Hi, we need an enclosed timing-belt linear module in our size 75, so the body is 75 mm wide. It's for builders of packing and assembly lines who shuttle heavy fixtures between stations. It moves 100 kg horizontally over a 520 mm working stroke at 675 mm/s, with 950 N of continuous thrust. Take the load's centre as up to 100 mm above the table, over its middle. We expect to build about 300 a year.

It has to take the servo our customers already stock: 750 W, 220 V, 3,000 rpm, 2.39 N m at 4.2 A. That motor is 137 long on an 80 mm flange, with a 70 pilot, four M6 on a 90 circle and a 19 x 35 shaft. The gap in their lines is 1,250 mm long. From the module's centreline there is 230 mm free on one side and 115 on the other, and nothing except leads and plugs may stand more than 110 above the bed. Their fixtures use eight M5 in two rows 60 apart, at 40 and 70 either side of the middle, plus two 5 mm dowels on the middle. The bed is flat and takes M6 from above, wherever you want them. Keep it under 18 kg with motor.

There's carton dust about, so IP40. Maintenance must be able to grease it and retension any belt without taking it apart. If control is lost at full speed with full load, it must survive hitting the end. We have our own milling, turning and grinding, and the usual outside people for sheet metal, castings, extrusions, mouldings, plating and catalogue parts.

## Design

**What the motor can give**

At 3,000 rpm the motor makes 50 turns a second, so 675 mm/s means 13.5 mm of travel per motor turn. Thrust times speed is 950 x 0.675 = 641 W, close to all that 750 W leaves after losses, so there is no freedom to trade one for the other. A 27-tooth pulley of 5 mm pitch moves 135 mm a turn, which with a 10:1 reducer gives exactly 13.5. Its pitch radius is 21.5 mm. With 87% assumed for the drive, thrust is 2.39 x 10 x 0.87 / 0.0215 = 967 N.

Acceleration needs more. I limit the amplifier to 5 A, which gives 967 x 5 / 4.2 = 1,150 N, or 24.7 N m at the pulley. The bought single-stage planetary gearbox is rated 29 N m.

**Where the motor goes**

The drive shaft lies across the body. With the 97.5 mm gearbox and 137 mm motor straight on its end, the drive reaches 37.5 + 97.5 + 137 = 272 mm from the centreline. The limit is 230.

So gearbox and motor stand behind the drive block, still crosswise, where they can overlap the body's width. A short belt stage on the far side joins them to the drive shaft. The motor now ends 207 mm from the centreline, and the belt stage's cover screws 102 mm on the other side.

Both pulleys of this stage have 42 teeth. They pull 20.4 / 0.0334 = 611 N rated and 740 N at the peak, and a 25 mm AT5 belt bears 930 N on twelve teeth. With 27 teeth the pull would be 950 N, too much for that belt. A closed 450 mm belt gives 120 mm centres and leaves 26 mm between the drive block's end plate and the gearbox's mount.

The belt is set to 400 N a run, so 800 N pulls on each shaft. At the gearbox this would act 34 mm in front of its face. I put a 6807 bearing inside that pulley, in the belt's plane, on a fixed spigot; the gearbox's shaft then gives torque only.

**Main belt and its tension**

The main belt is AT5, 40 wide. Twelve teeth in mesh bear 1,480 N against the 1,150 N peak. It returns through a closed chamber under the rail.

Each run is set to 1,200 N. With the carriage near the drive end, the short run takes about 94% of any change in thrust. It falls to 120 N or rises to 2,280 N, and never goes slack.

Tensioning at the carriage would mean opening the seal. Instead the idler's shaft stands still in slots, and two M5 screws from the end face draw it outward over 7 mm. The idler's load is highest when the carriage is at the idler end and pulls that way: about 1,645 N a run, 3.3 kN in all. Screws, end plate and block pass it into the profile as compression.

Both belt ends lie on one 7075 toothed plate under the carriage, 17 teeth each, with a steel holder pressed on their backs by five set screws.

**Guiding a tall load in a narrow body**

Stopping from 675 mm/s in 28 mm is 8.1 m/s². On 100 kg that is 810 N, acting 138 mm above the belt's cords: 112 N m. One runner block would take this as a pure moment. Two blocks 70 mm apart turn it into 1.6 kN each, 2.1 kN with the weight, against a dynamic rating of 10.3 kN.

Two parallel rails of size 15 would need blocks 34 wide, 68 together, and the side grooves leave only 64.6 between the chamber's walls. So there is one 20 mm rail, screwed to a milled seat against a reference edge.

**Length and the ends of travel**

The profile's 800 mm is 584 of travel between buffers, 176 of carriage body and two 20 mm buffers. Each limit switch opens 30 mm before its buffers, which leaves 524 mm between switches.

An uncontrolled load brings 100 x 0.675² / 2 = 23 J, and about 30 J with carriage and rotor. Three polyurethane buffers at each end should take it in half their length. A motor still pushing 1,150 N adds 12 J, so their force curve must be checked for 42 J.

**Keeping dust out of a moving slot**

A bellows folds up at both ends and takes that length from the stroke. A steel strip takes none. It is 46 wide and 0.15 thick, held on the opening by magnetic strips; four acetal rollers guide it over the carriage. In arcs of 120 mm radius it is bent to 200,000 x 0.15 / 240 = 125 MPa. Where it is lifted, the carriage runs 0.8 mm above the profile, less than the 1 mm probe of IP40. Felt wipers clean the strip.

**How the pieces are made**

Profile and feet are extruded 6063-T6. The profile's closed belt chamber cannot be milled from solid, and 240 m a year suits an extruder. Its ends and rail seat are milled. The carriage is extruded 6061-T6, milled on its soles, shoulder and table.

End blocks, transfer housing and gearbox mount are milled 6061-T6; pocket corners of 8.5 mm radius let a stiff cutter reach the bottom. The housing's walls only enclose, so they are 4 mm, and 2.5 beside the drive pulley, with posts for the cover's screws. Shaft caps, spigot and flanges are turned, and pulleys are cut from toothed bar. Both shafts are C45, ground where bearings sit. The transfer pulleys' hubs are C45 too, because their keys bear 67 MPa at the peak. The covers of carriage and transfer stage, the belt holder, strip clamps, flag and sensor brackets are laser-cut sheet; the end blocks' covers are milled.

Motor, gearbox, rail, runner blocks, bearings, belts, buffers and sensors are bought.

**Leads**

The motor stands still, so there is no cable chain. Its two leads leave from the top. Three inductive sensors on the far side, two limits and a home switch, run to one junction box. An M4 screw on the transfer housing takes the body's earth lead; the bond across the anodised joints is to be measured.

**Assembly and service**

Slot nuts and rail first, then the carriage with its runner blocks, then the end blocks. The idler pulley drops in from above and its shaft follows from the side. The drive shaft is built complete and passes sideways through a 50 mm bore, which its 48 mm flanges clear. Then come main belt, strip and covers, and last the transfer stage, motor, sensors and feet.

For greasing, one plug is pulled from the far wall and each nipple is driven up to the 8 mm hole. The transfer belt is tensioned by a jack screw in the housing's end. An angled key reaches the mount's four screws in the 42 mm between their heads and the gearbox's adapter. Six feet hook into the profile's low slots and take M6 from above.

**Check against the brief**

- Size 75: met.
- Stroke 520 mm: met, 524 between limit switches.
- Speed 675 mm/s: met at 3,000 rpm.
- Thrust 950 N: 967 N calculated, 2% in hand. The 87% efficiency is to be tested.
- 100 kg, centre 100 mm up: met at the guide, 2.1 kN on a block rated 10.3 kN.
- Length 1,250: met, 1,117 over the jack screw.
- Sides 230 and 115: met, 207 and 102.
- Height 110: met, 100 at the motor's power lead housing; the table is at 99.
- Servo, fixture and bed interfaces: met, with 70 pilot, four M6 on 90, 19 mm bore; eight M5 at 40 and 70 in rows 60 apart, two 5 mm dowel holes; 6.6 mm holes in the feet.
- Mass 18 kg: estimated 15 kg, to be weighed.
- IP40: to be tested with the 1 mm probe.
- Greasing and belt tension without dismantling: met.
- End impact: to be tested with the load at its full height. 30 J in 10 mm is 3 kN on average, so the guide sees far more than in braking. The load's 2.3 kN, 129 mm above the buffers, puts 4.2 kN on each block before weight and peaks; the blocks' static rating and the rail's screws have to be worked out for it.

Weak spots: the belt clamp holds 2,400 N against 2,280 N, so overtensioning uses up its margin. If a pull test doesn't confirm the 2,400 N, the plate needs more teeth and, as it already fills the carriage's length, a longer carriage and profile; the cords' own limit must come from the belt's maker. The 28 mm stop fits into 30 mm only if the amplifier really gives its 5 A. The 2 mm left last 3 ms; if the timed stop overruns them, the profile must be longer. There is no holding brake, so this module must not be mounted upright.

design.py (build123d, millimetres) builds the pieces and their assembly, and ends with product, the parts list, where each made piece names the folder of its shop programs. Part 1 of 3:

FILE: design.py
"""Enclosed timing-belt linear module, size 75, 520 stroke and 32 more to each buffer, with a folded 750 W servo drive."""
import math

from build123d import *


# ---------------------------------------------------------------- metric screws
PITCH = {3: 0.5, 4: 0.7, 5: 0.8, 6: 1.0}
CORE = {3: 2.5, 4: 3.3, 5: 4.2, 6: 5.0}
CLEAR = {3: 3.4, 4: 4.5, 5: 5.5, 6: 6.6}
HEAD = {3: 5.5, 4: 7, 5: 8.5, 6: 10}
SINK = {4: 8.96, 5: 11.2}  # ISO 10642 heads
RUN_OUT = 2  # pitches of core hole under a blind thread
LEAD_IN = 0.5
PRESS = 0.02  # holes of pressed pins and bearings are so much under size
SLIP = 0.03  # and a hole that a pin only passes is so much over

# ---------------------------------------------------------------- profile
WIDTH, HEIGHT, PROFILE_L = 75, 78, 800
SIDE = WIDTH / 2
TOP_W, LEDGE_Z = 70, 74.5
OPENING = 40  # under the strip; lets the belt's holder in
SLOT_ZS, SLOT_MOUTH, SLOT_LIP = (13, 63), 5, 2
SLOT_W, SLOT_DEEP = 7.4, 5.5  # for M4 slot nuts
BASE_SLOT_Y = 15
GROOVE_Z, GROOVE_W = 46.5, 3.2
GROOVE_LIP = 0.25  # holds a 3 mm lead
MAGNET_W, MAGNET_T = 3, 1.5  # in a rebate along each lip
MAGNET_Y = (OPENING + MAGNET_W) / 2
PORTS, PORT_THREAD = ((28, 6.5), (29.5, 71)), 12  # (y, z) of the screw channels
DOWEL_Y, DOWEL_Z, DOWEL_D, DOWEL_L = 24.5, 23, 4, 12
CHAMBER_Y, DECK_Z, SEAT_Z = 30.4, 27, 27.5  # room of the carriage, and the rail's seat
RETURN_Y, RETURN_Z = 22, 20.2  # chamber of the returning belt
GREASE_X, GREASE_HOLE = 300, 8  # plugged hole in the far wall; each nipple is driven up to it in turn
PLUG_SQUEEZE = 0.8  # a rubber plug is so much over its hole

# ---------------------------------------------------------------- guide: EGR20 rail, EGW20CB blocks
RAIL_W, RAIL_H, RAIL_L, RAIL_PITCH, RAIL_HOLES, RAIL_GRIP = 20, 15.5, 780, 60, 13, 7
RUNNER_L, RUNNER_STEEL, RUNNER_W, RUNNER_FLANGE, RUNNER_X = 69, 48, 59, 9, 35
RUNNER_HOLES = (32, 49)
RUNNER_TOP, GREASE_Z = SEAT_Z + 28, SEAT_Z + 22
NIPPLE_M, NIPPLE_PITCH, NIPPLE_THREAD, NIPPLE_W, NIPPLE_OUT = 6, 0.75, 5.5, 9, 7.5  # DIN 3405 C, in the block's end port

# ---------------------------------------------------------------- end blocks: x runs outward from the profile
END_L, PLATE_T, COVER_T = 97, 8, 2.5
BLOCK_L = END_L - PLATE_T
AXIS_X, AXIS_Z = END_L / 2, 39
POCKET_W, POCKET_X, POCKET_Z, POCKET_R = 47, 18, 12, 8.5
STEP_Z, STEP_R = 64.5, 3.2  # tighter corners for the cover's lug
SHELF_X, SHELF_Z = 2.5, 73  # seat of the strip's end
WINDOW_W, WINDOW_H, WINDOW_L, WINDOW_ZS = 45, 6, 23, (18, 60)  # belt windows
BOLT_SEAT, BOLT_BORE, BOLT_SINK = 20, 9, 5.3
PLATE_SCREW_Y = 29.5  # level with the pulley's axis
PLATE_THREAD = 11
TONGUE_T, TONGUE_H, TONGUE_R = 2, 56, 3
LUG_W, LUG_T, LUG_H = 36, 8, 13
RELIEF_X, RELIEF_W, STRIP_RELIEF = 8, 48, 0.4  # room for the strip under the cover
BUFFER_D, BUFFER_L, BUFFER_PITCH, BUFFER_Z, BUFFER_STUD = 12, 20, 14, 69.7, 8  # three at each end

# ---------------------------------------------------------------- caps, drive shaft and its bearings
CAP_D, CAP_T, BOSS_D, BOSS_T, CAP_SCREW_R, CAP_THREAD = 72, 5, 42, 1.5, 29, 9.5
DRIVE_CAP_TURN = 45
BORE_D, SPIGOT_L, FIT = 50, 14, 0.03
BEARING_D, JOURNAL_D, BEARING_W, BEARING_Y = 42, 20, 12, POCKET_W / 2  # 6004
BEARING_END = BEARING_Y + BEARING_W
JOURNAL_OVER, END_FLOAT = 0.01, 0.2  # k6 journals
SEAT_DEEP = SIDE - BEARING_END - END_FLOAT / 2  # from the block's side to the bearing's shoulder
RELIEF_D, RELIEF_L = 36, 1
CARRIER_D, CARRIER_T = 58, 4
SHAFT_D, STUB_D, STUB_END, STUB_THREAD = 24, 16, 67.5, 13.5  # a 6004 needs a shoulder of 23.2
MAIN_KEY, STUB_KEY, STUB_KEY_Y = (8, 36, 4, 3.3, 7), (5, 28, 3, 2.3, 5), 52  # DIN 6885: width, length, depth in shaft, in hub, height

# ---------------------------------------------------------------- idler: its standing shaft slides in slots and tensions the belt
IDLER_AT, TAKE_UP, TAKE_UP_PLAY = 49, 7, 0.1
IDLER_BEARING_D, AXLE_D, IDLER_BEARING_W, IDLER_BEARINGS = 32, 15, 9, 3  # 6002
AXLE_L, AXLE_UNDER, SPACER_D, IDLER_CAP_THREAD = 71, 0.01, 19, 6.5
IDLER_FLANGE_D, IDLER_FLANGE_BORE, IDLER_RELIEF = 46, 20, 28
IDLER_STACK = IDLER_BEARINGS * IDLER_BEARING_W
SPACER_L = (POCKET_W - IDLER_STACK - END_FLOAT) / 2

# ---------------------------------------------------------------- AT5 belts and pulleys
# At 300 rpm twelve teeth in mesh bear 371 N on each cm of width: 1480 N on the main belt, which pulls 950 N (peak 1150),
# and 930 N on the transfer belt, which pulls 610 N (peak 740).
BELT_PITCH, BELT_BACK, TOOTH_H, TOOTH_TIP, FLANK, CORD = 5, 1.5, 1.2, 2.5, 25, 0.61
GAP_TOP, GAP_ROOT, GAP_DEEP = 3.7, 2.7, 1.25
MAIN_TEETH, MAIN_BELT_W, MAIN_PULLEY_W = 27, 40, 41
FLANGE_D, FLANGE_T, HUB_D, FLANGE_L = 48, 1.5, 27, 2.95
TRANSFER_TEETH, TRANSFER_BELT_W, TRANSFER_PULLEY_W, TRANSFER_Y, CENTRES = 42, 25, 27, 48, 120
DISC_D, DISC_T, SLEEVE_D, SLEEVE_SCREW_R, SLEEVE_SCREWS = 70, 3, 26, 18.5, 6
WASHER_D, WASHER_T, WASHER_SPIGOT = 24, 3, 7
SUPPORT_D, SUPPORT_BORE, SUPPORT_W = 47, 35, 7  # 6807, in the belt's plane inside the gearbox's pulley
SUPPORT_FLOAT = 1  # its inner ring slides on the spigot; the gearbox's own bearings locate the pulley
SUPPORT_RELIEF, TRANSFER_FLANGE_BORE = 44, 41
MAIN_R, TRANSFER_R = (teeth * BELT_PITCH / math.tau for teeth in (MAIN_TEETH, TRANSFER_TEETH))
BELT_Z = AXIS_Z + MAIN_R - CORD  # root of the teeth in the upper run
SUPPORT_FROM, SUPPORT_TO = ((TRANSFER_PULLEY_W + side * SUPPORT_W) / 2 for side in (-1, 1))

# ---------------------------------------------------------------- carriage: x from its middle, z as in the module
CARRIAGE_X = 788
TABLE_GAP = 0.8  # over the profile, where the strip is lifted; keeps out the 1 mm probe of IP40
RIB_L, RIB_W, TABLE_Z, TABLE_UNDER, DECK_TOP = 156, 10, 99, HEIGHT + TABLE_GAP, 97
RIB_Y = (TOP_W - RIB_W) / 2
TABLE_HOLES, TABLE_THREAD = (-70, -40, 40, 70), 10
CORE_L, CORE_TOP, NECK_W, WAIST_W, WAIST_Z, SOLE_Z, SOLE_L = 176, 77, 34, 43, 73.5, 66, 42
SHOULDER_T, SHOULDER_ZS = 2.5, (53, 56.9)  # the runner blocks' reference edge
CHANNEL_W, CHANNEL_SIDE, ROOF_W, CHANNEL_Z = 41, 63, 37, 64.2  # the belt's tunnel
FLOOR_Z, RAMP_X, RAMP_END, TROUGH_R = 91.8, 20, 58, 4.2  # under the strip
LID_T, LID_GROOVE, LID_PLAY = 1.5, 1.5, 0.4
NOSE_L, NOSE_W = 24, 68
NOSE_SCREW_Z, NOSE_BORE, NOSE_SINK, NOSE_THREAD = 85, 6, 5, 7
NOSE_POCKET_L, NOSE_POCKET_W, NOSE_POCKET_Z, CORNER_R = 12, 47, 92, 3.2
REBATE_X, REBATE_Z = 19, 81  # passes over the block's cover while the buffers give
WIPER_X, WIPER_L, WIPER_T, WIPER_SQUEEZE = 15.5, 4, 3, 0.3
ROLLER_D, ROLLER_L, ROLLER_BORE, PIN_D, PIN_L, PIN_THREAD = 12, 46, 6.1, 6, 55, 6
ROLLER_POCKET = (16, 47, 80.4)  # length, width, floor

# ---------------------------------------------------------------- dust strip
STRIP_W, STRIP_T = 46, 0.15
# It lies without tension in its own curve, which the rollers only touch, and is bent with less than 200 MPa.
LIFT, RAMP, STRIP_R, CREST_X, LIFT_X, PRESS_X = 16, 16, 120, 0.5, 16, 83
TAB_R, TAB_FALL, TAB_NECK, TAB_BEND, TAB_END, TAB_PLAY = 1, 60, 1, 4.5, 16, 2  # its ends, from the profile's
STRIP_SCREW_X, STRIP_SCREW_Y, STRIP_THREAD, STRIP_CLAMP_L, STRIP_CLAMP_T = 13.5, 7, 7.5, 8, 1.5
ARC_RUN, RAMP_RUN = STRIP_R * math.tan(math.radians(RAMP / 2)), LIFT / math.tan(math.radians(RAMP))
LEVEL_X = CREST_X + 2 * ARC_RUN + RAMP_RUN  # from here on it lies on the magnets
LIFT_Z = HEIGHT + LIFT - STRIP_R + math.sqrt((STRIP_R - ROLLER_D / 2) ** 2 - (LIFT_X - CREST_X) ** 2)
PRESS_Z = HEIGHT + STRIP_R - math.sqrt((STRIP_R - STRIP_T - ROLLER_D / 2) ** 2 - (LEVEL_X - PRESS_X) ** 2)

# ---------------------------------------------------------------- belt clamp: 17 teeth of each end bear 2400 N
CLAMP_TEETH, CLAMP_L, CLAMP_W, CLAMP_WAIST, CLAMP_UNDER, NOTCH_L = 17, 171, 58, 40.4, 55.6, 48
CLAMP_SCREW_XS, CLAMP_SCREW_Y = (-80, -65, 0, 65, 80), 24
HOLDER_L, HOLDER_W, HOLDER_T = 172, 36, 2.5
SET_SCREW_XS, SET_SCREW_L, SET_THREAD = (-70, -33, 0, 33, 70), 10, 11
CLAMP_SEAT, HOLDER_Z = BELT_Z - GAP_DEEP, BELT_Z + BELT_BACK

# ---------------------------------------------------------------- feet
FOOT_X, FOOT_PITCH, FOOT_L, FOOT_W, FOOT_H = 137, 341, 60, 16, 13.5
FOOT_HOLES, FOOT_BORE, FOOT_SINK = 44, 11, 6.5
FOOT_TONGUE, FOOT_HEEL, FOOT_RELIEF = 3.5, 3, 0.3

# ---------------------------------------------------------------- transfer stage: origin on the drive shaft, z outward, y down
CASE_L, CASE_H, CASE_DEEP, CASE_BACK, CASE_COVER_T = 214, 96, 59, 46.5, 3
CASE_FLOOR, CASE_WALL, CASE_R, CASE_POST, CASE_SCREW_IN, CASE_THREAD = 8, 4, 8.5, 10, 5, 10.5
CASE_BOLTS, MIDDLE_POST, DISC_ROOM = (60, 38), 100, 73
ADJUST, JACK_THREAD, EARTH_ASIDE, EARTH_THREAD = 4, 12, 20, 9
BASE_D, BASE_T, BASE_PLAY, BASE_PILOT, NECK_D, SPIGOT_BORE = 64, 7.6, 0.2, 6, 38.5, 28  # the pulley's spigot
MOTOR_Z = CASE_H / 2
SLANT = math.degrees(math.asin((MOTOR_Z - AXIS_Z) / CENTRES))
MOTOR_DX, MOTOR_DY = CENTRES * math.cos(math.radians(SLANT)), AXIS_Z - MOTOR_Z
MOUNT_W, MOUNT_T, MOUNT_CORNER, MOUNT_SCREWS = 90, 10, 5, (74, 74)

# ---------------------------------------------------------------- gearbox and motor
GEAR_D, GEAR_FRONT, GEAR_L, ADAPTER_W, ADAPTER_L, ADAPTER_CONE, RATIO = 62, 17, 97.5, 86, 49, 7, 10
GEAR_PILOT, GEAR_PCD, KEY_HOLE, DRIVER_HOLE = 40, 52, 9, 5.5
MOTOR_W, MOTOR_L, MOTOR_FLANGE, MOTOR_FLAT, MOTOR_PCD, MOTOR_FLUTE = 80, 137, 8, 48, 90, 5.8
FRAME_L, SEAM, MOTOR_CAP_SCREWS = 110.4, 0.6, (68, 40)
MOTOR_PILOT, PILOT_L, MOTOR_SHAFT, MOTOR_SHAFT_L = 70, 3, 19, 35  # 80-frame servo face
STATOR_D, STATOR_FROM, STATOR_L, STACK_L, ROTOR_D, ROTOR_HUB, AIR_GAP = 72, 16, 80, 56, 40, 26, 0.5
ENCODER_D, ENCODER_L, ENCODER_SHAFT, BOARD_T = 35, 12, 9, 1.6
LEAD_W, POWER_BOX, ENCODER_BOX = 20, (87, 22, 12), (127, 18, 10)  # middle from the flange, length, height

# ---------------------------------------------------------------- flag and sensors
FLAG_X, FLAG_W, FLAG_T, FLAG_TOP, FLAG_STEP, FLAG_Y = -39, 20, 2, 98.5, 87.5, 50
FLAG_END, FLAG_SCREWS, FLAG_SCREW_Z, FLAG_THREAD = 44, (-45.5, -34.5), 94.5, 5.5
BLADE_L, BLADE_TOP = 46, 57  # covers a limit switch until the buffers are spent
SENSOR_Z, SENSOR_L, SENSOR_W, SENSOR_T, SENSOR_SPOT = 50, 28, 12, 7, 9
OVERRUN, HOME_BACK = 30, 50  # from a limit switch to its buffers, and to the home switch
BRACKET_L, BRACKET_H, BRACKET_T, BRACKET_R, BRACKET_UP, SENSOR_PIP = 24, 24, 3, 2, 5, 7
BOX_X, BOX_L, BOX_H, BOX_T, BOX_SCREWS, BOX_PORTS = 874, 30, 40, 16, (-9, 9), (26, 33, 40)

# ---------------------------------------------------------------- places in the module
IDLER_FACE, DRIVE_FACE = END_L, END_L + PROFILE_L
IDLER_X, DRIVE_X = IDLER_FACE - IDLER_AT, DRIVE_FACE + AXIS_X
MOTOR_X, GEAR_Y = DRIVE_X + MOTOR_DX, SIDE - MOUNT_T
MOTOR_Y = GEAR_Y - GEAR_L
REACH = CORE_L / 2 + BUFFER_L
TRAVEL = [IDLER_FACE + REACH - CARRIAGE_X, DRIVE_FACE - REACH - CARRIAGE_X]
LIMIT_XS = [CARRIAGE_X + end + way * (BLADE_L / 2 - OVERRUN) + FLAG_X + SENSOR_SPOT for end, way in zip(TRAVEL, (-1, 1))]
SENSOR_XS = (LIMIT_XS[0], LIMIT_XS[1] - HOME_BACK, LIMIT_XS[1])

UP, DOWN, RIGHT, LEFT, FAR, NEAR = (0, 0, 1), (0, 0, -1), (1, 0, 0), (-1, 0, 0), (0, 1, 0), (0, -1, 0)
BOTH = (-1, 1)
ON_Z = (Align.CENTER, Align.CENTER, Align.MIN)
UNDER_Z = (Align.CENTER, Align.CENTER, Align.MAX)


# ================================================================ shared features
def facing(point, way):
    """A place whose z axis points the given way."""
    return Plane(point, z_dir=way).location


def corners(length, width, middle=(0, 0)):
    return [(middle[0] + a * length / 2, middle[1] + b * width / 2) for a, b in ((-1, -1), (1, -1), (1, 1), (-1, 1))]


def bolt_square(circle):
    return corners(circle / math.sqrt(2), circle / math.sqrt(2))


def drilled(points, way, d, depth):
    """Holes from points on a face that looks the given way."""
    with Locations([facing(p, way) for p in points]):
        Cylinder(d / 2, depth, align=UNDER_Z, mode=Mode.SUBTRACT)


def tapped(points, way, m, depth):
    """Blind threads with their core holes."""
    drilled(points, way, m, depth)
    drilled(points, way, CORE[m], depth + RUN_OUT * PITCH[m])


def reamed(points, way, d, depth):
    """Blind reamed holes; the drill goes a little deeper than the reamer."""
    r = round(d - 0.2, 1) / 2
    drilled(points, way, d, depth)
    drilled(points, way, 2 * r, depth + 0.55)
    with Locations([facing(p, way) * Pos(0, 0, -depth - 0.55) for p in points]):
        Cone(0, r, r / math.tan(math.radians(70)), align=UNDER_Z, mode=Mode.SUBTRACT)


def coned(points, way, outer, inner):
    """90 degree countersinks and lead-ins."""
    with Locations([facing(p, way) for p in points]):
        Cone(inner / 2, outer / 2, (outer - inner) / 2, align=UNDER_Z, mode=Mode.SUBTRACT)


def block(x, y, z, mode=Mode.ADD):
    """A box between pairs of coordinates."""
    with Locations((sum(x) / 2, sum(y) / 2, sum(z) / 2)):
        Box(abs(x[1] - x[0]), abs(y[1] - y[0]), abs(z[1] - z[0]), mode=mode)


def about(size, middle=0):
    return middle - size / 2, middle + size / 2


def mirrored(half):
    """A whole outline from its half on the plus side."""
    return half + [(-a, b) for a, b in reversed(half)]


def outline(points, plane=Plane.XY):
    with BuildSketch(plane) as sketch:
        Polygon(*points, align=None)
    return sketch.sketch


def rounded(middle, length, width, radius, plane=Plane.XY):
    with BuildSketch(plane) as sketch:
        with Locations(middle):
            RectangleRounded(length, width, radius)
    return sketch.sketch


def slot(middle, length, width, plane=Plane.XY):
    with BuildSketch(plane) as sketch:
        with Locations(middle):
            SlotOverall(length, width)
    return sketch.sketch


def square(width, corner):
    """A square with cut corners."""
    return mirrored([(width / 2 - corner, -width / 2), (width / 2, corner - width / 2), (width / 2, width / 2 - corner), (width / 2 - corner, width / 2)])


def turned(points, mode=Mode.ADD):
    """Revolves (radius, z) points about z."""
    revolve(outline(points, Plane.XZ), Axis.Z, mode=mode)


def keyway(bore, key, end, start=0):
    """A hub's keyway toward +x."""
    block((0, bore / 2 + key[3]), about(key[0]), (start, end), Mode.SUBTRACT)


def key_seat(d, key, z):
    """A shaft's keyseat toward +x."""
    with BuildSketch(Plane.YZ.offset(d / 2 - key[2])) as seat:
        with Locations((0, z)):
            SlotOverall(key[1], key[0], rotation=90)
    extrude(seat.sketch, key[2] + 1, mode=Mode.SUBTRACT)


# ================================================================ body
def t_slot(middle):
    """(along the face, depth) round one M4 slot."""
    half = [(SLOT_MOUTH / 2, 0), (SLOT_MOUTH / 2, SLOT_LIP), (SLOT_W / 2, SLOT_LIP), (SLOT_W / 2, SLOT_DEEP)]
    return [(middle - a, d) for a, d in mirrored(half)]


def profile_section(stock=0):
    """(y, z); the extrusion has stock on the rail's seat and reference edge."""
    low, high = ([(SIDE - d, z) for z, d in t_slot(middle)] for middle in SLOT_ZS)
    g0, g1 = about(GROOVE_W, GROOVE_Z)
    rebate, seat = OPENING / 2 + MAGNET_W, SEAT_Z + stock
    outside = [*t_slot(BASE_SLOT_Y), (SIDE - 0.5, 0), (SIDE, 0.5), *low,
               (SIDE, g0 + GROOVE_LIP), (SIDE - 1, g0), (SIDE - GROOVE_W, g0), (SIDE - GROOVE_W, g1), (SIDE - 1, g1), (SIDE, g1 - GROOVE_LIP), *high,
               (SIDE, LEDGE_Z), (TOP_W / 2, LEDGE_Z), (TOP_W / 2, HEIGHT),
               (rebate, HEIGHT), (rebate, HEIGHT - MAGNET_T), (OPENING / 2, HEIGHT - MAGNET_T)]
    # The walls follow the slots and channels
    inside = [(OPENING / 2, LEDGE_Z), (24, LEDGE_Z), (24, 68.5), (25.5, 67), (CHAMBER_Y, 67), (CHAMBER_Y, 57.7), (35, 57.7), (35, 51.5),
              (32.3, 50), (32.3, 43), (35, 41.5), (35, DECK_Z + 2), (33, DECK_Z), (20, DECK_Z), (19, 24), (14, 24), (12, DECK_Z), (12, seat)]
    belt_chamber = [(9, 2.5), (9, 7.5), (21, 7.5), (21, 2.5), (24, 2.5), (24, 9), (RETURN_Y, 11), (RETURN_Y, RETURN_Z - 1), (RETURN_Y - 1, RETURN_Z)]
    side_chamber = [(24.2, 12), (25.7, 10.5), (30, 10.5), (30, 18.7), (35, 18.7), (35, 24.5), (28, 24.5), (28, 21), (26, 19), (24.2, 19)]
    with BuildSketch() as section:
        Polygon(*mirrored(outside + inside), align=None)
        with Locations((RAIL_W / 2 + 1 - stock / 2, SEAT_Z + 0.25)):
            Rectangle(2 + stock, 1.5)  # the rail's reference edge
        Polygon(*mirrored(belt_chamber), align=None, mode=Mode.SUBTRACT)
        for side in BOTH:
            Polygon(*[(side * y, z) for y, z in side_chamber[::side]], align=None, mode=Mode.SUBTRACT)
        with Locations([(side * y, z) for side in BOTH for y, z in PORTS]):
            Circle(CORE[5] / 2, mode=Mode.SUBTRACT)
    return section.sketch


def ports(x):
    return [(x, side * y, z) for side in BOTH for y, z in PORTS]


def dowels(x):
    return [(x, side * DOWEL_Y, DOWEL_Z) for side in BOTH]


GREASE_POINT = (GREASE_X, SIDE, GREASE_Z)
RAIL_XS = [(k - RAIL_HOLES // 2) * RAIL_PITCH for k in range(RAIL_HOLES)]
RAIL_POINTS = [(PROFILE_L / 2 + x, 0, SEAT_Z) for x in RAIL_XS]


def make_profile():
    section = Plane.YZ * profile_section()
    with BuildPart() as part:
        extrude(section, PROFILE_L, dir=RIGHT)
        for x, way in ((0, LEFT), (PROFILE_L, RIGHT)):
            drilled(ports(x), way, 5, PORT_THREAD)
            reamed(dowels(x), way, DOWEL_D, DOWEL_L / 2 + 1)
        drilled(RAIL_POINTS, UP, 5, SEAT_Z - RETURN_Z)
        drilled([GREASE_POINT], FAR, GREASE_HOLE, SIDE - CHAMBER_Y)
    return part.part


def foot_section():
    """(out from the profile's side, z): the heel stands on the bed, the tongue pulls the slot's lip down."""
    lip = SLOT_ZS[0] - SLOT_MOUTH / 2
    return [(0, FOOT_RELIEF), (FOOT_W - FOOT_HEEL, FOOT_RELIEF), (FOOT_W - FOOT_HEEL, 0), (FOOT_W, 0), (FOOT_W, FOOT_H - 1), (FOOT_W - 1, FOOT_H),
            (-FOOT_TONGUE + 0.5, FOOT_H), (-FOOT_TONGUE, FOOT_H - 0.5), (-FOOT_TONGUE, lip), (0, lip)]


FOOT_POINTS = [(side * FOOT_HOLES / 2, FOOT_W / 2, FOOT_H) for side in BOTH]


def make_foot():
    with BuildPart() as part:
        extrude(outline(foot_section(), Plane.YZ), FOOT_L / 2, both=True)
        drilled(FOOT_POINTS, UP, CLEAR[6], FOOT_H)
        drilled(FOOT_POINTS, UP, FOOT_BORE, FOOT_SINK)
    return part.part


# ================================================================ end blocks
def cap_screws(side, turn=0):
    dx, dz = CAP_SCREW_R * math.cos(math.radians(turn)), -CAP_SCREW_R * math.sin(math.radians(turn))
    return [(AXIS_X + k * dx, side * SIDE, AXIS_Z + k * dz) for k in BOTH]


def plate_screws(x):
    return [(x, side * PLATE_SCREW_Y, AXIS_Z) for side in BOTH]


def buffers(x):
    """The cover's lug is screwed into the outer two of these threads, from behind."""
    return [(x, k * BUFFER_PITCH, BUFFER_Z) for k in (-1, 0, 1)]


def lug_screws(x):
    return buffers(x)[::2]


def strip_screws(z):
    return [(STRIP_SCREW_X, side * STRIP_SCREW_Y, z) for side in BOTH]


DRIVE_SIDE_HOLES = cap_screws(-1, DRIVE_CAP_TURN), [(x, SIDE, z) for x, z in corners(*CASE_BOLTS, (AXIS_X, AXIS_Z))]


def end_block():
    """What the two blocks have in common."""
    block((0, BLOCK_L), about(WIDTH), (0, HEIGHT))
    # Pulley pocket, open at the top and the outer end, the step for the cover's lug and the shelf for the strip
    for x, z, r in ((POCKET_X, POCKET_Z, POCKET_R), (POCKET_X, STEP_Z, STEP_R), (SHELF_X, SHELF_Z, STEP_R)):
        extrude(rounded((x + END_L / 2, 0), END_L, POCKET_W, r, Plane.XY.offset(z)), HEIGHT, mode=Mode.SUBTRACT)
    tapped(strip_screws(SHELF_Z), UP, 4, STRIP_THREAD)
    # Toward the profile
    for z in WINDOW_ZS:
        extrude(slot((0, z), WINDOW_W, WINDOW_H, Plane.YZ), WINDOW_L, mode=Mode.SUBTRACT)
    drilled(ports(0), LEFT, CLEAR[5], BOLT_SEAT)
    reamed(dowels(0), LEFT, DOWEL_D - PRESS, DOWEL_L / 2)
    drilled(buffers(0), LEFT, 4, POCKET_X)
    # Under the end plate
    drilled(ports(BLOCK_L), RIGHT, BOLT_BORE, BLOCK_L - BOLT_SEAT)


TAKE_UP_W = AXLE_D + TAKE_UP_PLAY


def make_idler_block():
    with BuildPart() as part:
        end_block()
        # The shaft's slots, and the tension screws' way to them
        extrude(slot((AXIS_X, AXIS_Z), TAKE_UP + TAKE_UP_W, TAKE_UP_W, Plane.XZ), SIDE, both=True, mode=Mode.SUBTRACT)
        drilled(plate_screws(BLOCK_L), RIGHT, CLEAR[5], BLOCK_L - AXIS_X)
        for side in BOTH:
            tapped(cap_screws(side), (0, side, 0), 5, IDLER_CAP_THREAD)
    return part.part


def make_drive_block():
    with BuildPart() as part:
        end_block()
        # Cap bores, in line
        drilled([(AXIS_X, SIDE, AXIS_Z)], FAR, BORE_D, WIDTH)
        for side, holes in zip(BOTH, DRIVE_SIDE_HOLES):
            coned([(AXIS_X, side * SIDE, AXIS_Z)], (0, side, 0), BORE_D + 2 * LEAD_IN, BORE_D)
            tapped(holes, (0, side, 0), 5, CAP_THREAD)
        tapped(plate_screws(BLOCK_L), RIGHT, 5, PLATE_THREAD)
    return part.part


def make_strip_clamp():
    """Holds the strip's slotted end wherever it comes to lie."""
    with BuildPart() as part:
        block(about(STRIP_CLAMP_L, STRIP_SCREW_X), about(LUG_W), (0, STRIP_CLAMP_T))
        drilled(strip_screws(STRIP_CLAMP_T), UP, CLEAR[4], STRIP_CLAMP_T)
    return part.part


def make_block_cover():
    """Closes the block; its lug is screwed to the inner wall."""
    with BuildPart() as part:
        block((0, END_L), about(TOP_W), (HEIGHT, HEIGHT + COVER_T))
        extrude(rounded((0, 0), 2 * RELIEF_X, RELIEF_W, CORNER_R, Plane.XY.offset(HEIGHT)), STRIP_RELIEF, mode=Mode.SUBTRACT)
        block((POCKET_X, POCKET_X + LUG_T), about(LUG_W), (HEIGHT - LUG_H, HEIGHT))
        drilled(lug_screws(POCKET_X + LUG_T), RIGHT, CLEAR[4], LUG_T)
    return part.part


TONGUE_W, TONGUE_Z = POCKET_W - 0.1, POCKET_Z + 0.05 + TONGUE_H / 2


def make_end_plate():
    """At the idler its two screws are those that tension the belt."""
    with BuildPart() as part:
        block((BLOCK_L, END_L), about(WIDTH), (0, HEIGHT))
        extrude(rounded((0, TONGUE_Z), TONGUE_W, TONGUE_H, TONGUE_R, Plane.YZ.offset(BLOCK_L)), -TONGUE_T)
        drilled(plate_screws(END_L), RIGHT, CLEAR[5], PLATE_T)
        drilled(plate_screws(END_L), RIGHT, BOLT_BORE, BOLT_SINK)
    return part.part


def spigot():
    """(radius, z) from the bearing's shoulder round the spigot to the block's side at z = 0."""
    seat, out = BEARING_D / 2, (BORE_D - FIT) / 2
    return [(RELIEF_D / 2, -SEAT_DEEP), (seat, -SEAT_DEEP), (seat, LEAD_IN - SPIGOT_L), (seat + LEAD_IN, -SPIGOT_L),
            (out - LEAD_IN, -SPIGOT_L), (out, LEAD_IN - SPIGOT_L), (out, 0)]


CAP_FLOOR, CAP_TOP = RELIEF_L - SEAT_DEEP, CAP_T + BOSS_T
CAP_POINTS = [(side * CAP_SCREW_R, 0, CAP_T) for side in BOTH]


CAP_FACE = [(BOSS_D / 2 - BOSS_T, CAP_TOP), (BOSS_D / 2, CAP_T), (CAP_D / 2 - 1, CAP_T), (CAP_D / 2, CAP_T - 1)]


def round_cap(inside):
    """inside: (radius, z) from the axis out to the block's side."""
    with BuildPart() as part:
        turned([*inside, (CAP_D / 2, 0), *CAP_FACE[::-1], (0, CAP_TOP)])
        drilled(CAP_POINTS, UP, CLEAR[5], CAP_T)
        coned(CAP_POINTS, UP, SINK[5], CLEAR[5])
        # Jacking thread, closed by a screw
        drilled([(0, 0, CAP_TOP)], UP, 5, CAP_TOP - inside[0][1])
        coned([(0, 0, CAP_TOP)], UP, SINK[5], 5)
    return part.part


def make_bearing_cap():
    return round_cap([(0, CAP_FLOOR), (RELIEF_D / 2, CAP_FLOOR), *spigot()])


CAP_PILOT_L = SIDE - AXLE_L / 2 - END_FLOAT
CAP_PILOT = [(AXLE_D / 2 - LEAD_IN, -CAP_PILOT_L), (AXLE_D / 2, LEAD_IN - CAP_PILOT_L), (AXLE_D / 2, 0)]


def make_idler_cap():
    """Covers the slot; its pilot stands in it and keeps the shaft in the middle."""
    return round_cap([(0, -CAP_PILOT_L), *CAP_PILOT])


def make_bearing_carrier():
    """The drive shaft's far bearing; its collar centres the transfer housing."""
    r = (CARRIER_D - FIT) / 2
    with BuildPart() as part:
        turned([*spigot(), (r, 0), (r, CARRIER_T - LEAD_IN), (r - LEAD_IN, CARRIER_T), (RELIEF_D / 2, CARRIER_T)])
    return part.part


# (diameter, from, to) along the drive shaft
SHAFT_STEPS = [(JOURNAL_D + JOURNAL_OVER, -BEARING_END, -BEARING_Y), (SHAFT_D - FIT, -BEARING_Y, BEARING_Y),
               (JOURNAL_D + JOURNAL_OVER, BEARING_Y, BEARING_END - 0.3), (STUB_D - FIT, BEARING_END - 0.3, STUB_END)]


def shaft_outline():
    """(radius, z) with a lead-in wherever the shaft steps down toward an end."""
    points = []
    for d, z0, z1 in SHAFT_STEPS:
        r, c = d / 2, LEAD_IN if d < SHAFT_D - 1 else 0.3
        points += [(r - c, z0), (r, z0 + c)] if z0 < 0 else [(r, z0)]
        points += [(r, z1 - c), (r - c, z1)] if z1 > 0 else [(r, z1)]
    return points


def make_drive_shaft():
    with BuildPart() as part:
        turned([(0, -BEARING_END), *shaft_outline(), (0, STUB_END)])
        key_seat(SHAFT_D, MAIN_KEY, 0)
        key_seat(STUB_D, STUB_KEY, STUB_KEY_Y)
        tapped([(0, 0, STUB_END)], UP, 5, STUB_THREAD)
    return part.part


AXLE_POINTS = [(AXLE_D / 2, 0, side * PLATE_SCREW_Y) for side in BOTH]


def make_idler_shaft():
    """Stands still; the two tension screws go through it."""
    with BuildPart() as part:
        Cylinder((AXLE_D - AXLE_UNDER) / 2, AXLE_L)
        chamfer(part.edges().filter_by(GeomType.CIRCLE), LEAD_IN)
        drilled(AXLE_POINTS, RIGHT, 5, AXLE_D)
    return part.part


def bore_outline(d, length):
    """(radius, z) of a bore with a lead-in at each end."""
    return [(d / 2 + LEAD_IN, 0), (d / 2, LEAD_IN), (d / 2, length - LEAD_IN), (d / 2 + LEAD_IN, length)]


SPACER_BORE = bore_outline(AXLE_D + TAKE_UP_PLAY, SPACER_L)


def make_idler_spacer():
    with BuildPart() as part:
        turned([*SPACER_BORE, (SPACER_D / 2, SPACER_L), (SPACER_D / 2, 0)])
    return part.part


def pulley_section(teeth):
    """AT5 pulley bar with a gap toward +x."""
    r = teeth * BELT_PITCH / math.tau - CORD
    rim, root = math.sqrt(r ** 2 - (GAP_TOP / 2) ** 2), r - GAP_DEEP
    with BuildSketch() as section:
        Circle(r)
        with PolarLocations(0, teeth):
            Polygon((root, -GAP_ROOT / 2), (rim, -GAP_TOP / 2), (r + 1, -GAP_TOP / 2), (r + 1, GAP_TOP / 2), (rim, GAP_TOP / 2), (root, GAP_ROOT / 2),
                    align=None, mode=Mode.SUBTRACT)
    return section.sketch


def pulley(teeth, bore):
    """bore: its (radius, z) from one face to the other."""
    width = bore[-1][1]
    extrude(pulley_section(teeth), width, dir=UP)
    turned([(0, 0), *bore, (0, width)], Mode.SUBTRACT)


MAIN_BORE, IDLER_BORE = bore_outline(SHAFT_D, MAIN_PULLEY_W), bore_outline(IDLER_BEARING_D - PRESS, MAIN_PULLEY_W)
TRANSFER_BORE = [*bore_outline(SUPPORT_D - PRESS, SUPPORT_TO)[:2], ((SUPPORT_D - PRESS) / 2, SUPPORT_TO), (SUPPORT_RELIEF / 2, SUPPORT_TO),
                 (SUPPORT_RELIEF / 2, SUPPORT_TO + RELIEF_L), (SLEEVE_D / 2, SUPPORT_TO + RELIEF_L), *bore_outline(SLEEVE_D, TRANSFER_PULLEY_W)[2:]]


def sleeve_screws(z):
    turns = [math.tau * (k + 0.5) / SLEEVE_SCREWS for k in range(SLEEVE_SCREWS)]
    return [(SLEEVE_SCREW_R * math.cos(a), SLEEVE_SCREW_R * math.sin(a), z) for a in turns]


def make_main_pulley():
    with BuildPart() as part:
        pulley(MAIN_TEETH, MAIN_BORE)
        keyway(SHAFT_D, MAIN_KEY, MAIN_PULLEY_W)
    return part.part


def make_idler_pulley():
    with BuildPart() as part:
        pulley(MAIN_TEETH, IDLER_BORE)
    return part.part


WEB_T = TRANSFER_PULLEY_W - SUPPORT_TO - RELIEF_L


def make_transfer_pulley():
    """Its web is screwed to the steel sleeve; on the gearbox its bore takes the support bearing."""
    with BuildPart() as part:
        pulley(TRANSFER_TEETH, TRANSFER_BORE)
        drilled(sleeve_screws(TRANSFER_PULLEY_W), UP, 4, WEB_T)
    return part.part


def rim(d, thickness):
    """(radius, z) of the rim of a belt flange on z = 0, bevelled toward the belt."""
    return [(d / 2 - LEAD_IN, 0), (d / 2, LEAD_IN), (d / 2, thickness)]


FLANGE_OUTLINE = [*rim(FLANGE_D, FLANGE_T), (HUB_D / 2, FLANGE_T), (HUB_D / 2, FLANGE_L)]


def make_pulley_flange():
    with BuildPart() as part:
        turned([(SHAFT_D / 2, 0), *FLANGE_OUTLINE, (SHAFT_D / 2, FLANGE_L)])
    return part.part


def pressed_flange(d, seat, length, bore, relief):
    """Outside and inside (radius, z) of a flange whose spigot is pressed into a pulley, behind the bearing's outer ring."""
    r, end = (seat + FIT) / 2, END_FLOAT / 2 - length
    return ([(r - LEAD_IN, end), (r, end + LEAD_IN), (r, 0), *rim(d, FLANGE_T)],
            [(relief / 2, end), (relief / 2, end + RELIEF_L), (bore / 2, end + RELIEF_L), (bore / 2, FLANGE_T)])


IDLER_FLANGE = pressed_flange(IDLER_FLANGE_D, IDLER_BEARING_D, (MAIN_PULLEY_W - IDLER_STACK) / 2, IDLER_FLANGE_BORE, IDLER_RELIEF)
TRANSFER_FLANGE = pressed_flange(DISC_D, SUPPORT_D, SUPPORT_FROM, TRANSFER_FLANGE_BORE, SUPPORT_RELIEF)


def make_idler_flange():
    with BuildPart() as part:
        turned(IDLER_FLANGE[0] + IDLER_FLANGE[1][::-1])
    return part.part


def make_transfer_flange():
    with BuildPart() as part:
        turned(TRANSFER_FLANGE[0] + TRANSFER_FLANGE[1][::-1])
    return part.part


SLEEVE_Y = TRANSFER_Y + TRANSFER_PULLEY_W
SLEEVE_L = SLEEVE_Y - BEARING_END
SLEEVE_OUTLINE = [((SLEEVE_D - FIT) / 2 - LEAD_IN, -SLEEVE_L), ((SLEEVE_D - FIT) / 2, LEAD_IN - SLEEVE_L), ((SLEEVE_D - FIT) / 2, 0), *rim(DISC_D, DISC_T)]
SLEEVE_BORE = [(r, z - SLEEVE_L) for r, z in bore_outline(STUB_D, SLEEVE_L + DISC_T)]


def make_pulley_sleeve():
    """The transfer pulley's steel hub and outer flange; its key bears 67 MPa at the peak torque."""
    with BuildPart() as part:
        turned(SLEEVE_OUTLINE + SLEEVE_BORE[::-1])
        keyway(STUB_D, STUB_KEY, DISC_T, -SLEEVE_L)
        drilled(sleeve_screws(DISC_T), UP, CLEAR[4], DISC_T)
    return part.part


def washer_outline():
    r = (STUB_D - 2 * FIT) / 2
    return [(r - LEAD_IN, WASHER_SPIGOT), (r, WASHER_SPIGOT - LEAD_IN), (r, 0), (WASHER_D / 2 - LEAD_IN, 0), (WASHER_D / 2, -LEAD_IN), (WASHER_D / 2, -WASHER_T)]


def make_pulley_washer():
    with BuildPart() as part:
        turned([(CLEAR[5] / 2, WASHER_SPIGOT), *washer_outline(), (CLEAR[5] / 2, -WASHER_T)])
    return part.part


# ================================================================ carriage
TROUGH_W = TOP_W - 2 * RIB_W
RUNNER_POINTS = [(x, y) for side in BOTH for x, y in corners(*RUNNER_HOLES, (side * RUNNER_X, 0))]


def carriage_section(stock=0):
    """(y, z); the extrusion has stock on the soles, the reference shoulder and the ribs."""
    sole, top, groove, edge = RUNNER_TOP - stock, TABLE_Z + stock, TROUGH_W / 2 + LID_GROOVE, RUNNER_W / 2
    g0, g1 = about(LID_T + LID_PLAY, DECK_TOP - LID_T / 2)
    tunnel = [(ROOF_W / 2, CHANNEL_Z), (CHANNEL_W / 2, CHANNEL_SIDE), (CHANNEL_W / 2, sole)]
    low, high = SHOULDER_ZS
    shoulder = [(edge - stock, sole), (edge - stock, low), (edge + SHOULDER_T, low), (edge + SHOULDER_T, high), (edge, high)]
    upper = [(edge, SOLE_Z), (WAIST_W / 2, SOLE_Z), (WAIST_W / 2, WAIST_Z), (NECK_W / 2, WAIST_Z), (NECK_W / 2, TABLE_UNDER), (TOP_W / 2, TABLE_UNDER),
             (TOP_W / 2, top), (TROUGH_W / 2, top), (TROUGH_W / 2, g1), (groove, g1), (groove, g0), (TROUGH_W / 2, g0), (TROUGH_W / 2, FLOOR_Z)]
    return tunnel + shoulder + mirrored(upper) + [(-edge, sole)] + [(-y, z) for y, z in reversed(tunnel)]


def nose_screws(x):
    return [(x, side * RIB_Y, NOSE_SCREW_Z) for side in BOTH]


def plate_points(z):
    return [(x, side * CLAMP_SCREW_Y, z) for side in BOTH for x in CLAMP_SCREW_XS[::side]]


def pin_holes(points, width):
    """A roller's pin slips through the far wall and is pressed into the near one."""
    reamed(points, FAR, PIN_D - PRESS, (width + PIN_L) / 2)
    drilled(points, FAR, PIN_D + SLIP, width / 2)
    coned(points, FAR, PIN_D + SLIP + LEAD_IN, PIN_D + SLIP)


# The legs are cut back to the belt plate's seat, but for a sole over each runner block
LEG_CUTS = [(-CORE_L / 2, -RUNNER_X - SOLE_L / 2), about(2 * RUNNER_X - SOLE_L), (RUNNER_X + SOLE_L / 2, CORE_L / 2)]
SET_POINTS = [(x, 0, CHANNEL_Z + SET_THREAD) for x in SET_SCREW_XS]


def make_carriage():
    foot = RAMP_END + TROUGH_R
    fall = (foot - RAMP_X) * math.tan(math.radians(RAMP))
    length, width, floor = ROLLER_POCKET
    with BuildPart() as part:
        extrude(outline(carriage_section(), Plane.YZ), CORE_L / 2, both=True)
        for cut in LEG_CUTS:
            block(cut, about(TOP_W), (SHOULDER_ZS[0], CLAMP_SEAT), Mode.SUBTRACT)
        for end in BOTH:
            # The core runs on under the caps and meets the buffers
            block((end * RIB_L / 2, end * CORE_L / 2), about(TOP_W), (CORE_TOP, TABLE_Z), Mode.SUBTRACT)
            # Ramp under the strip, the gap between the ribs' ends, and the lifting roller's pocket
            ramp = [(end * RAMP_X, FLOOR_Z), (end * foot, FLOOR_Z - fall), (end * foot, FLOOR_Z)]
            gap = rounded((end * (RAMP_END + CORE_L) / 2, 0), CORE_L - RAMP_END, TROUGH_W, TROUGH_R, Plane.XY.offset(CORE_TOP))
            extrude(gap, FLOOR_Z - CORE_TOP, mode=Mode.SUBTRACT)
            extrude(outline(ramp, Plane.XZ), TROUGH_W / 2, both=True, mode=Mode.SUBTRACT)
            extrude(rounded((end * LIFT_X, 0), length, width, CORNER_R, Plane.XY.offset(floor)), FLOOR_Z - floor, mode=Mode.SUBTRACT)
            tapped(nose_screws(end * RIB_L / 2), (end, 0, 0), 3, NOSE_THREAD)
        pin_holes([(end * LIFT_X, TOP_W / 2, LIFT_Z) for end in BOTH], TOP_W)
        tapped([(x, side * RIB_Y, TABLE_Z) for x in TABLE_HOLES for side in BOTH], UP, 5, TABLE_THREAD)
        reamed([(0, side * RIB_Y, TABLE_Z) for side in BOTH], UP, 5, TABLE_THREAD)  # H7, for the load's dowels
        drilled([(x, y, RUNNER_TOP) for x, y in RUNNER_POINTS], DOWN, 5, SOLE_Z - RUNNER_TOP)
        drilled(plate_points(CLAMP_SEAT), DOWN, 4, SOLE_Z - CLAMP_SEAT)
        drilled(SET_POINTS, UP, 6, SET_THREAD)
        drilled(SET_POINTS, DOWN, CLEAR[6], FLOOR_Z - CHANNEL_Z)
        tapped([(x, TOP_W / 2, FLAG_SCREW_Z) for x in FLAG_SCREWS], FAR, 3, FLAG_THREAD)
    return part.part


LID_L, LID_W = RIB_L - LID_PLAY, TROUGH_W + 2 * LID_GROOVE - LID_PLAY


def make_carriage_cover():
    with BuildPart() as part:
        Box(LID_L, LID_W, LID_T, align=ON_Z)
    return part.part


NOSE_PIN_X = PRESS_X - RIB_L / 2
WIPER_SEAT = HEIGHT + STRIP_T + WIPER_T - WIPER_SQUEEZE


def make_right_carriage_cap():
    """x runs outward from the ribs' ends; the roller's pin goes in from the far side."""
    with BuildPart() as part:
        block((0, NOSE_L), about(NOSE_W), (TABLE_UNDER, DECK_TOP))
        extrude(rounded((0, 0), 2 * NOSE_POCKET_L, NOSE_POCKET_W, CORNER_R, Plane.XY.offset(TABLE_UNDER)), NOSE_POCKET_Z - TABLE_UNDER, mode=Mode.SUBTRACT)
        with BuildSketch(Plane.XY.offset(TABLE_UNDER)):
            with Locations((WIPER_X, 0)):
                SlotOverall(STRIP_W, WIPER_L, rotation=90)
        extrude(amount=WIPER_SEAT - TABLE_UNDER, mode=Mode.SUBTRACT)
        block((REBATE_X, NOSE_L), about(NOSE_W), (TABLE_UNDER, REBATE_Z), Mode.SUBTRACT)
        pin_holes([(NOSE_PIN_X, NOSE_W / 2, PRESS_Z)], NOSE_W)
        drilled(nose_screws(NOSE_L), RIGHT, CLEAR[3], NOSE_L)
        drilled(nose_screws(NOSE_L), RIGHT, NOSE_BORE, NOSE_SINK)
    return part.part


def make_left_carriage_cap():
    right = make_right_carriage_cap()
    with BuildPart() as part:
        add(right)
        mirror(about=Plane.XZ, mode=Mode.REPLACE)
    return part.part


def make_wiper():
    with BuildPart() as part:
        with BuildSketch():
            SlotOverall(STRIP_W, WIPER_L, rotation=90)
        extrude(amount=WIPER_T)
    return part.part


def make_strip_roller():
    r, half = ROLLER_D / 2, ROLLER_L / 2
    with BuildPart() as part:
        turned([(ROLLER_BORE / 2, -half), (r - LEAD_IN, -half), (r, LEAD_IN - half), (r, half - LEAD_IN), (r - LEAD_IN, half), (ROLLER_BORE / 2, half)])
    return part.part


GAP_XS = [(k + 0.5) * BELT_PITCH for k in range(-CLAMP_TEETH, CLAMP_TEETH)]


def make_belt_plate():
    """Takes both ends of the belt, which butt at its middle; its waist passes between the carriage's soles."""
    top = TOOTH_TIP / 2 + GAP_DEEP * math.tan(math.radians(FLANK))
    with BuildPart() as part:
        block(about(CLAMP_L), about(CLAMP_W), (CLAMP_UNDER, CLAMP_SEAT))
        block(about(CLAMP_L), about(CLAMP_WAIST), (CLAMP_SEAT, BELT_Z))
        with BuildSketch(Plane.XY.offset(CLAMP_UNDER)):
            with Locations(corners(2 * RUNNER_X, CLAMP_WAIST + CLAMP_W)):
                RectangleRounded(NOTCH_L, CLAMP_W, CORNER_R)
        extrude(amount=CLAMP_SEAT - CLAMP_UNDER, mode=Mode.SUBTRACT)
        with BuildSketch(Plane.XZ):
            with Locations([(x, BELT_Z) for x in GAP_XS]):
                Polygon(*mirrored([(TOOTH_TIP / 2, -GAP_DEEP), (top, 0)]), align=None)
        extrude(amount=CLAMP_W / 2, both=True, mode=Mode.SUBTRACT)
        drilled(plate_points(CLAMP_UNDER), DOWN, CLEAR[4], CLAMP_SEAT - CLAMP_UNDER)
        coned(plate_points(CLAMP_UNDER), DOWN, SINK[4], CLEAR[4])
    return part.part


def make_belt_holder():
    """Slides in on the belt's back once the teeth are seated; five set screws press it down."""
    with BuildPart() as part:
        Box(HOLDER_L, HOLDER_W, HOLDER_T, align=ON_Z)
    return part.part


def strip_path():
    """Corners (x, z, radius) of the strip's underside, x from the carriage's middle; a radius is negative where it bends up."""
    run = (HEIGHT - SHELF_Z) / math.tan(math.radians(TAB_FALL))
    tab = [(TAB_BEND, HEIGHT, TAB_R), (TAB_BEND + run, SHELF_Z, -TAB_R - STRIP_T), (TAB_END, SHELF_Z, 0)]
    hump = [(CREST_X + ARC_RUN, HEIGHT + LIFT, STRIP_R), (LEVEL_X - ARC_RUN, HEIGHT, -STRIP_R)]
    left, right = (hump + [(face + x, z, r) for x, z, r in tab] for face in (CARRIAGE_X - IDLER_FACE, DRIVE_FACE - CARRIAGE_X))
    return [(-x, z, r) for x, z, r in reversed(left)] + right

def bent_strip(path, thickness):
    """Section of a strip whose right-hand face follows the path."""
    def side(shift):
        points = [Vector(a, b) for a, b, _ in path]
        ways = [(q - p).normalized() for p, q in zip(points, points[1:])]
        lefts = [Vector(-w.Y, w.X) for w in ways]
        at, edges = points[0] + lefts[0] * shift, []
        for p, (_, _, r), u, v, m, n in zip(points[1:], path[1:], ways, ways[1:], lefts, lefts[1:]):
            reach = abs(r) * math.tan(math.radians(u.get_angle(v)) / 2)
            start, end = p - u * reach + m * shift, p + v * reach + n * shift
            edges += [Edge.make_line(at, start), Edge.make_tangent_arc(start, u, end)]
            at = end
        return edges + [Edge.make_line(at, points[-1] + lefts[-1] * shift)]

    right, left = side(0), side(thickness)
    return Face(Wire(right + left + [Edge.make_line(right[0] @ 0, left[0] @ 0), Edge.make_line(right[-1] @ 1, left[-1] @ 1)]))


def make_dust_strip():
    """As it lies: lifted over the carriage's rollers, its slotted ends stepped down onto the blocks' shelves."""
    section = Plane.XZ * bent_strip(strip_path(), STRIP_T)
    with BuildPart() as part:
        extrude(section, STRIP_W / 2, both=True)
        for face, end in ((IDLER_FACE - CARRIAGE_X, -1), (DRIVE_FACE - CARRIAGE_X, 1)):
            for side in BOTH:
                block((face + end * TAB_NECK, face + end * POCKET_X), (side * LUG_W / 2, side * STRIP_W), (0, HEIGHT + 1), Mode.SUBTRACT)
                middle = (face + end * (STRIP_SCREW_X + TAB_PLAY), side * STRIP_SCREW_Y)
                extrude(slot(middle, 4 * TAB_PLAY + CLEAR[4], CLEAR[4], Plane.XY.offset(SHELF_Z - 1)), 2, mode=Mode.SUBTRACT)
    return part.part


def flag_path():
    """Corners (y, z, radius) of the flag's face toward the module."""
    return [(TOP_W / 2, FLAG_TOP, 0), (TOP_W / 2, FLAG_STEP - FLAG_T, -2 * FLAG_T), (FLAG_Y, FLAG_STEP - FLAG_T, FLAG_T), (FLAG_Y, FLAG_END, 0)]


def make_sensor_flag():
    section = Plane.YZ.offset(FLAG_X) * bent_strip(flag_path(), FLAG_T)
    with BuildPart() as part:
        extrude(section, FLAG_W / 2, both=True)
        block(about(BLADE_L, FLAG_X), (FLAG_Y, FLAG_Y + FLAG_T), (FLAG_END, BLADE_TOP))
        drilled([(x, TOP_W / 2 + FLAG_T, FLAG_SCREW_Z) for x in FLAG_SCREWS], FAR, CLEAR[3], FLAG_T)
    return part.part


SENSOR_DROP = SLOT_ZS[1] - SENSOR_Z


def make_sensor_bracket():
    """Origin on the slot screw; y points down."""
    with BuildPart() as part:
        extrude(rounded((0, BRACKET_H / 2 - BRACKET_UP), BRACKET_L, BRACKET_H, BRACKET_R), BRACKET_T)
        drilled([(0, 0, BRACKET_T)], UP, CLEAR[4], BRACKET_T)
        drilled([(0, SENSOR_DROP, BRACKET_T), (SENSOR_PIP, SENSOR_DROP, BRACKET_T)], UP, 3, BRACKET_T)
    return part.part


# ================================================================ transfer stage
CASE_MIDDLE = (CASE_L / 2 - CASE_BACK, MOTOR_DY)
CASE_SCREWS = [(x, y) for x in (CASE_SCREW_IN - CASE_BACK, MIDDLE_POST, CASE_L - CASE_BACK - CASE_SCREW_IN) for y in about(CASE_H - 2 * CASE_SCREW_IN, MOTOR_DY)]
JACK_POINT, EARTH_POINT = (CASE_L - CASE_BACK, MOTOR_DY, BASE_T / 2), (CASE_L - CASE_BACK, MOTOR_DY + EARTH_ASIDE, CASE_FLOOR / 2)
JACK_WALL = CASE_L - CASE_BACK - MOTOR_DX - BASE_D / 2
MOUNT_POINTS = corners(*MOUNT_SCREWS, (MOTOR_DX, MOTOR_DY))


def case_pocket():
    """The housing's room: thin walls, with a post at each of the cover's screws."""
    with BuildSketch() as pocket:
        with Locations(CASE_MIDDLE):
            Rectangle(CASE_L - 2 * CASE_WALL, CASE_H - 2 * CASE_WALL)
        Circle(DISC_ROOM / 2)
        with Locations(CASE_SCREWS):
            Circle(CASE_POST / 2, mode=Mode.SUBTRACT)
        offset(amount=-CASE_R)
        offset(amount=CASE_R)
    return pocket.sketch


def make_transfer_housing():
    bolts = [(x, y, CASE_FLOOR) for x, y in corners(*CASE_BOLTS)]
    room = Plane.XY.offset(CASE_FLOOR) * case_pocket()
    with BuildPart() as part:
        block(about(CASE_L, CASE_MIDDLE[0]), about(CASE_H, MOTOR_DY), (0, CASE_DEEP))
        extrude(room, CASE_DEEP, dir=UP, mode=Mode.SUBTRACT)
        drilled([(0, 0, 0)], DOWN, CARRIER_D, CARRIER_T)
        coned([(0, 0, 0)], DOWN, CARRIER_D + 2 * LEAD_IN, CARRIER_D)
        drilled([(0, 0, 0)], DOWN, RELIEF_D, CASE_FLOOR)
        extrude(slot((MOTOR_DX, MOTOR_DY), BASE_D + BASE_PLAY + ADJUST, BASE_D + BASE_PLAY), CASE_FLOOR, mode=Mode.SUBTRACT)
        drilled([JACK_POINT], RIGHT, CLEAR[4], JACK_WALL)
        drilled(bolts, UP, CLEAR[5], CASE_FLOOR)
        coned(bolts, UP, SINK[5], CLEAR[5])
        drilled([(x, y, 0) for x, y in MOUNT_POINTS], DOWN, 5, CASE_FLOOR)
        tapped([(x, y, CASE_DEEP) for x, y in CASE_SCREWS], UP, 4, CASE_THREAD)
        tapped([EARTH_POINT], RIGHT, 4, EARTH_THREAD)
    return part.part


def make_transfer_cover():
    holes = [(x, y, CASE_COVER_T) for x, y in CASE_SCREWS]
    with BuildPart() as part:
        block(about(CASE_L, CASE_MIDDLE[0]), about(CASE_H, MOTOR_DY), (0, CASE_COVER_T))
        drilled(holes, UP, CLEAR[4], CASE_COVER_T)
    return part.part


def make_gearbox_mount():
    """The gearbox stands on z = 0; the slots let the jack screw tension the transfer belt."""
    with BuildPart() as part:
        with BuildSketch():
            Polygon(*square(MOUNT_W, MOUNT_CORNER), align=None)
            Circle(GEAR_PILOT / 2, mode=Mode.SUBTRACT)
            with Locations(corners(*MOUNT_SCREWS)):
                SlotCenterToCenter(ADJUST, CLEAR[5], mode=Mode.SUBTRACT)
        extrude(amount=MOUNT_T)
        for z, way in ((0, DOWN), (MOUNT_T, UP)):
            coned([(0, 0, z)], way, GEAR_PILOT + 2 * LEAD_IN, GEAR_PILOT)
        drilled([(x, y, MOUNT_T) for x, y in bolt_square(GEAR_PCD)], UP, CLEAR[5], MOUNT_T)
    return part.part


BASE_POINTS = [(x, y, BASE_T) for x, y in bolt_square(GEAR_PCD)]


def spigot_outline():
    """(radius, z) from the journal's end to the pilot's; z = 0 lies on the gearbox's mount."""
    journal, pilot = (SUPPORT_BORE - PRESS) / 2, (GEAR_PILOT - FIT) / 2
    shoulder, end = TRANSFER_Y - SIDE + SUPPORT_FROM - SUPPORT_FLOAT, TRANSFER_Y - SIDE + SUPPORT_TO
    return [(journal - LEAD_IN, end), (journal, end - LEAD_IN), (journal, shoulder), (NECK_D / 2, shoulder), (NECK_D / 2, BASE_T),
            (BASE_D / 2 - LEAD_IN, BASE_T), (BASE_D / 2, BASE_T - LEAD_IN), (BASE_D / 2, 0), (pilot, 0), (pilot, LEAD_IN - BASE_PILOT), (pilot - LEAD_IN, -BASE_PILOT)]


def make_pulley_spigot():
    """Carries the gearbox's pulley on a bearing of its own, so that the gearbox's shaft gives torque only. Its base slides in the housing."""
    points = spigot_outline()
    with BuildPart() as part:
        turned([(SPIGOT_BORE / 2, points[0][1]), *points, (SPIGOT_BORE / 2, -BASE_PILOT)])
        drilled(BASE_POINTS, UP, CLEAR[5], BASE_T)
        drilled(BASE_POINTS, UP, BOLT_BORE, BOLT_SINK)
        tapped([(BASE_D / 2, 0, BASE_T / 2)], RIGHT, 4, JACK_THREAD)
    return part.part


# ================================================================ bought: guide, belts, bearings, small parts
def rail_section(play=0):
    w = RAIL_W / 2 + play
    return mirrored([(w, -play), (w, 4), (w - 2.5, 6.5), (w - 2.5, 9), (w, 11.5), (w, RAIL_H - 1.5 + play), (w - 1.5, RAIL_H + play)])


def make_rail():
    with BuildPart() as part:
        extrude(outline(rail_section(), Plane.YZ), RAIL_L / 2, both=True)
        drilled([(x, 0, RAIL_H) for x in RAIL_XS], UP, 6, RAIL_H)
        drilled([(x, 0, RAIL_H) for x in RAIL_XS], UP, 9.5, RAIL_H - RAIL_GRIP)
    return part.part


RUNNER_PORT = (RUNNER_L / 2, 0, GREASE_Z - SEAT_Z)


def make_runner_block():
    """z from the rail's seat; the grease port is in the +x end face."""
    top = RUNNER_TOP - SEAT_Z
    with BuildPart() as part:
        block(about(RUNNER_L), about(40), (6, top))
        block(about(RUNNER_STEEL), about(RUNNER_W), (top - RUNNER_FLANGE, top))
        extrude(outline(rail_section(0.04), Plane.YZ), RUNNER_L / 2, both=True, mode=Mode.SUBTRACT)
        drilled([(x, y, top) for x, y in corners(*RUNNER_HOLES)], UP, CLEAR[5], RUNNER_FLANGE)
        drilled([RUNNER_PORT], RIGHT, NIPPLE_M, NIPPLE_THREAD + 2)
    return part.part


def slot_nut(m, length, width, height):
    with BuildPart() as part:
        Box(length, width, height, align=UNDER_Z)
        drilled([(0, 0, 0)], UP, m, height)
    return part.part
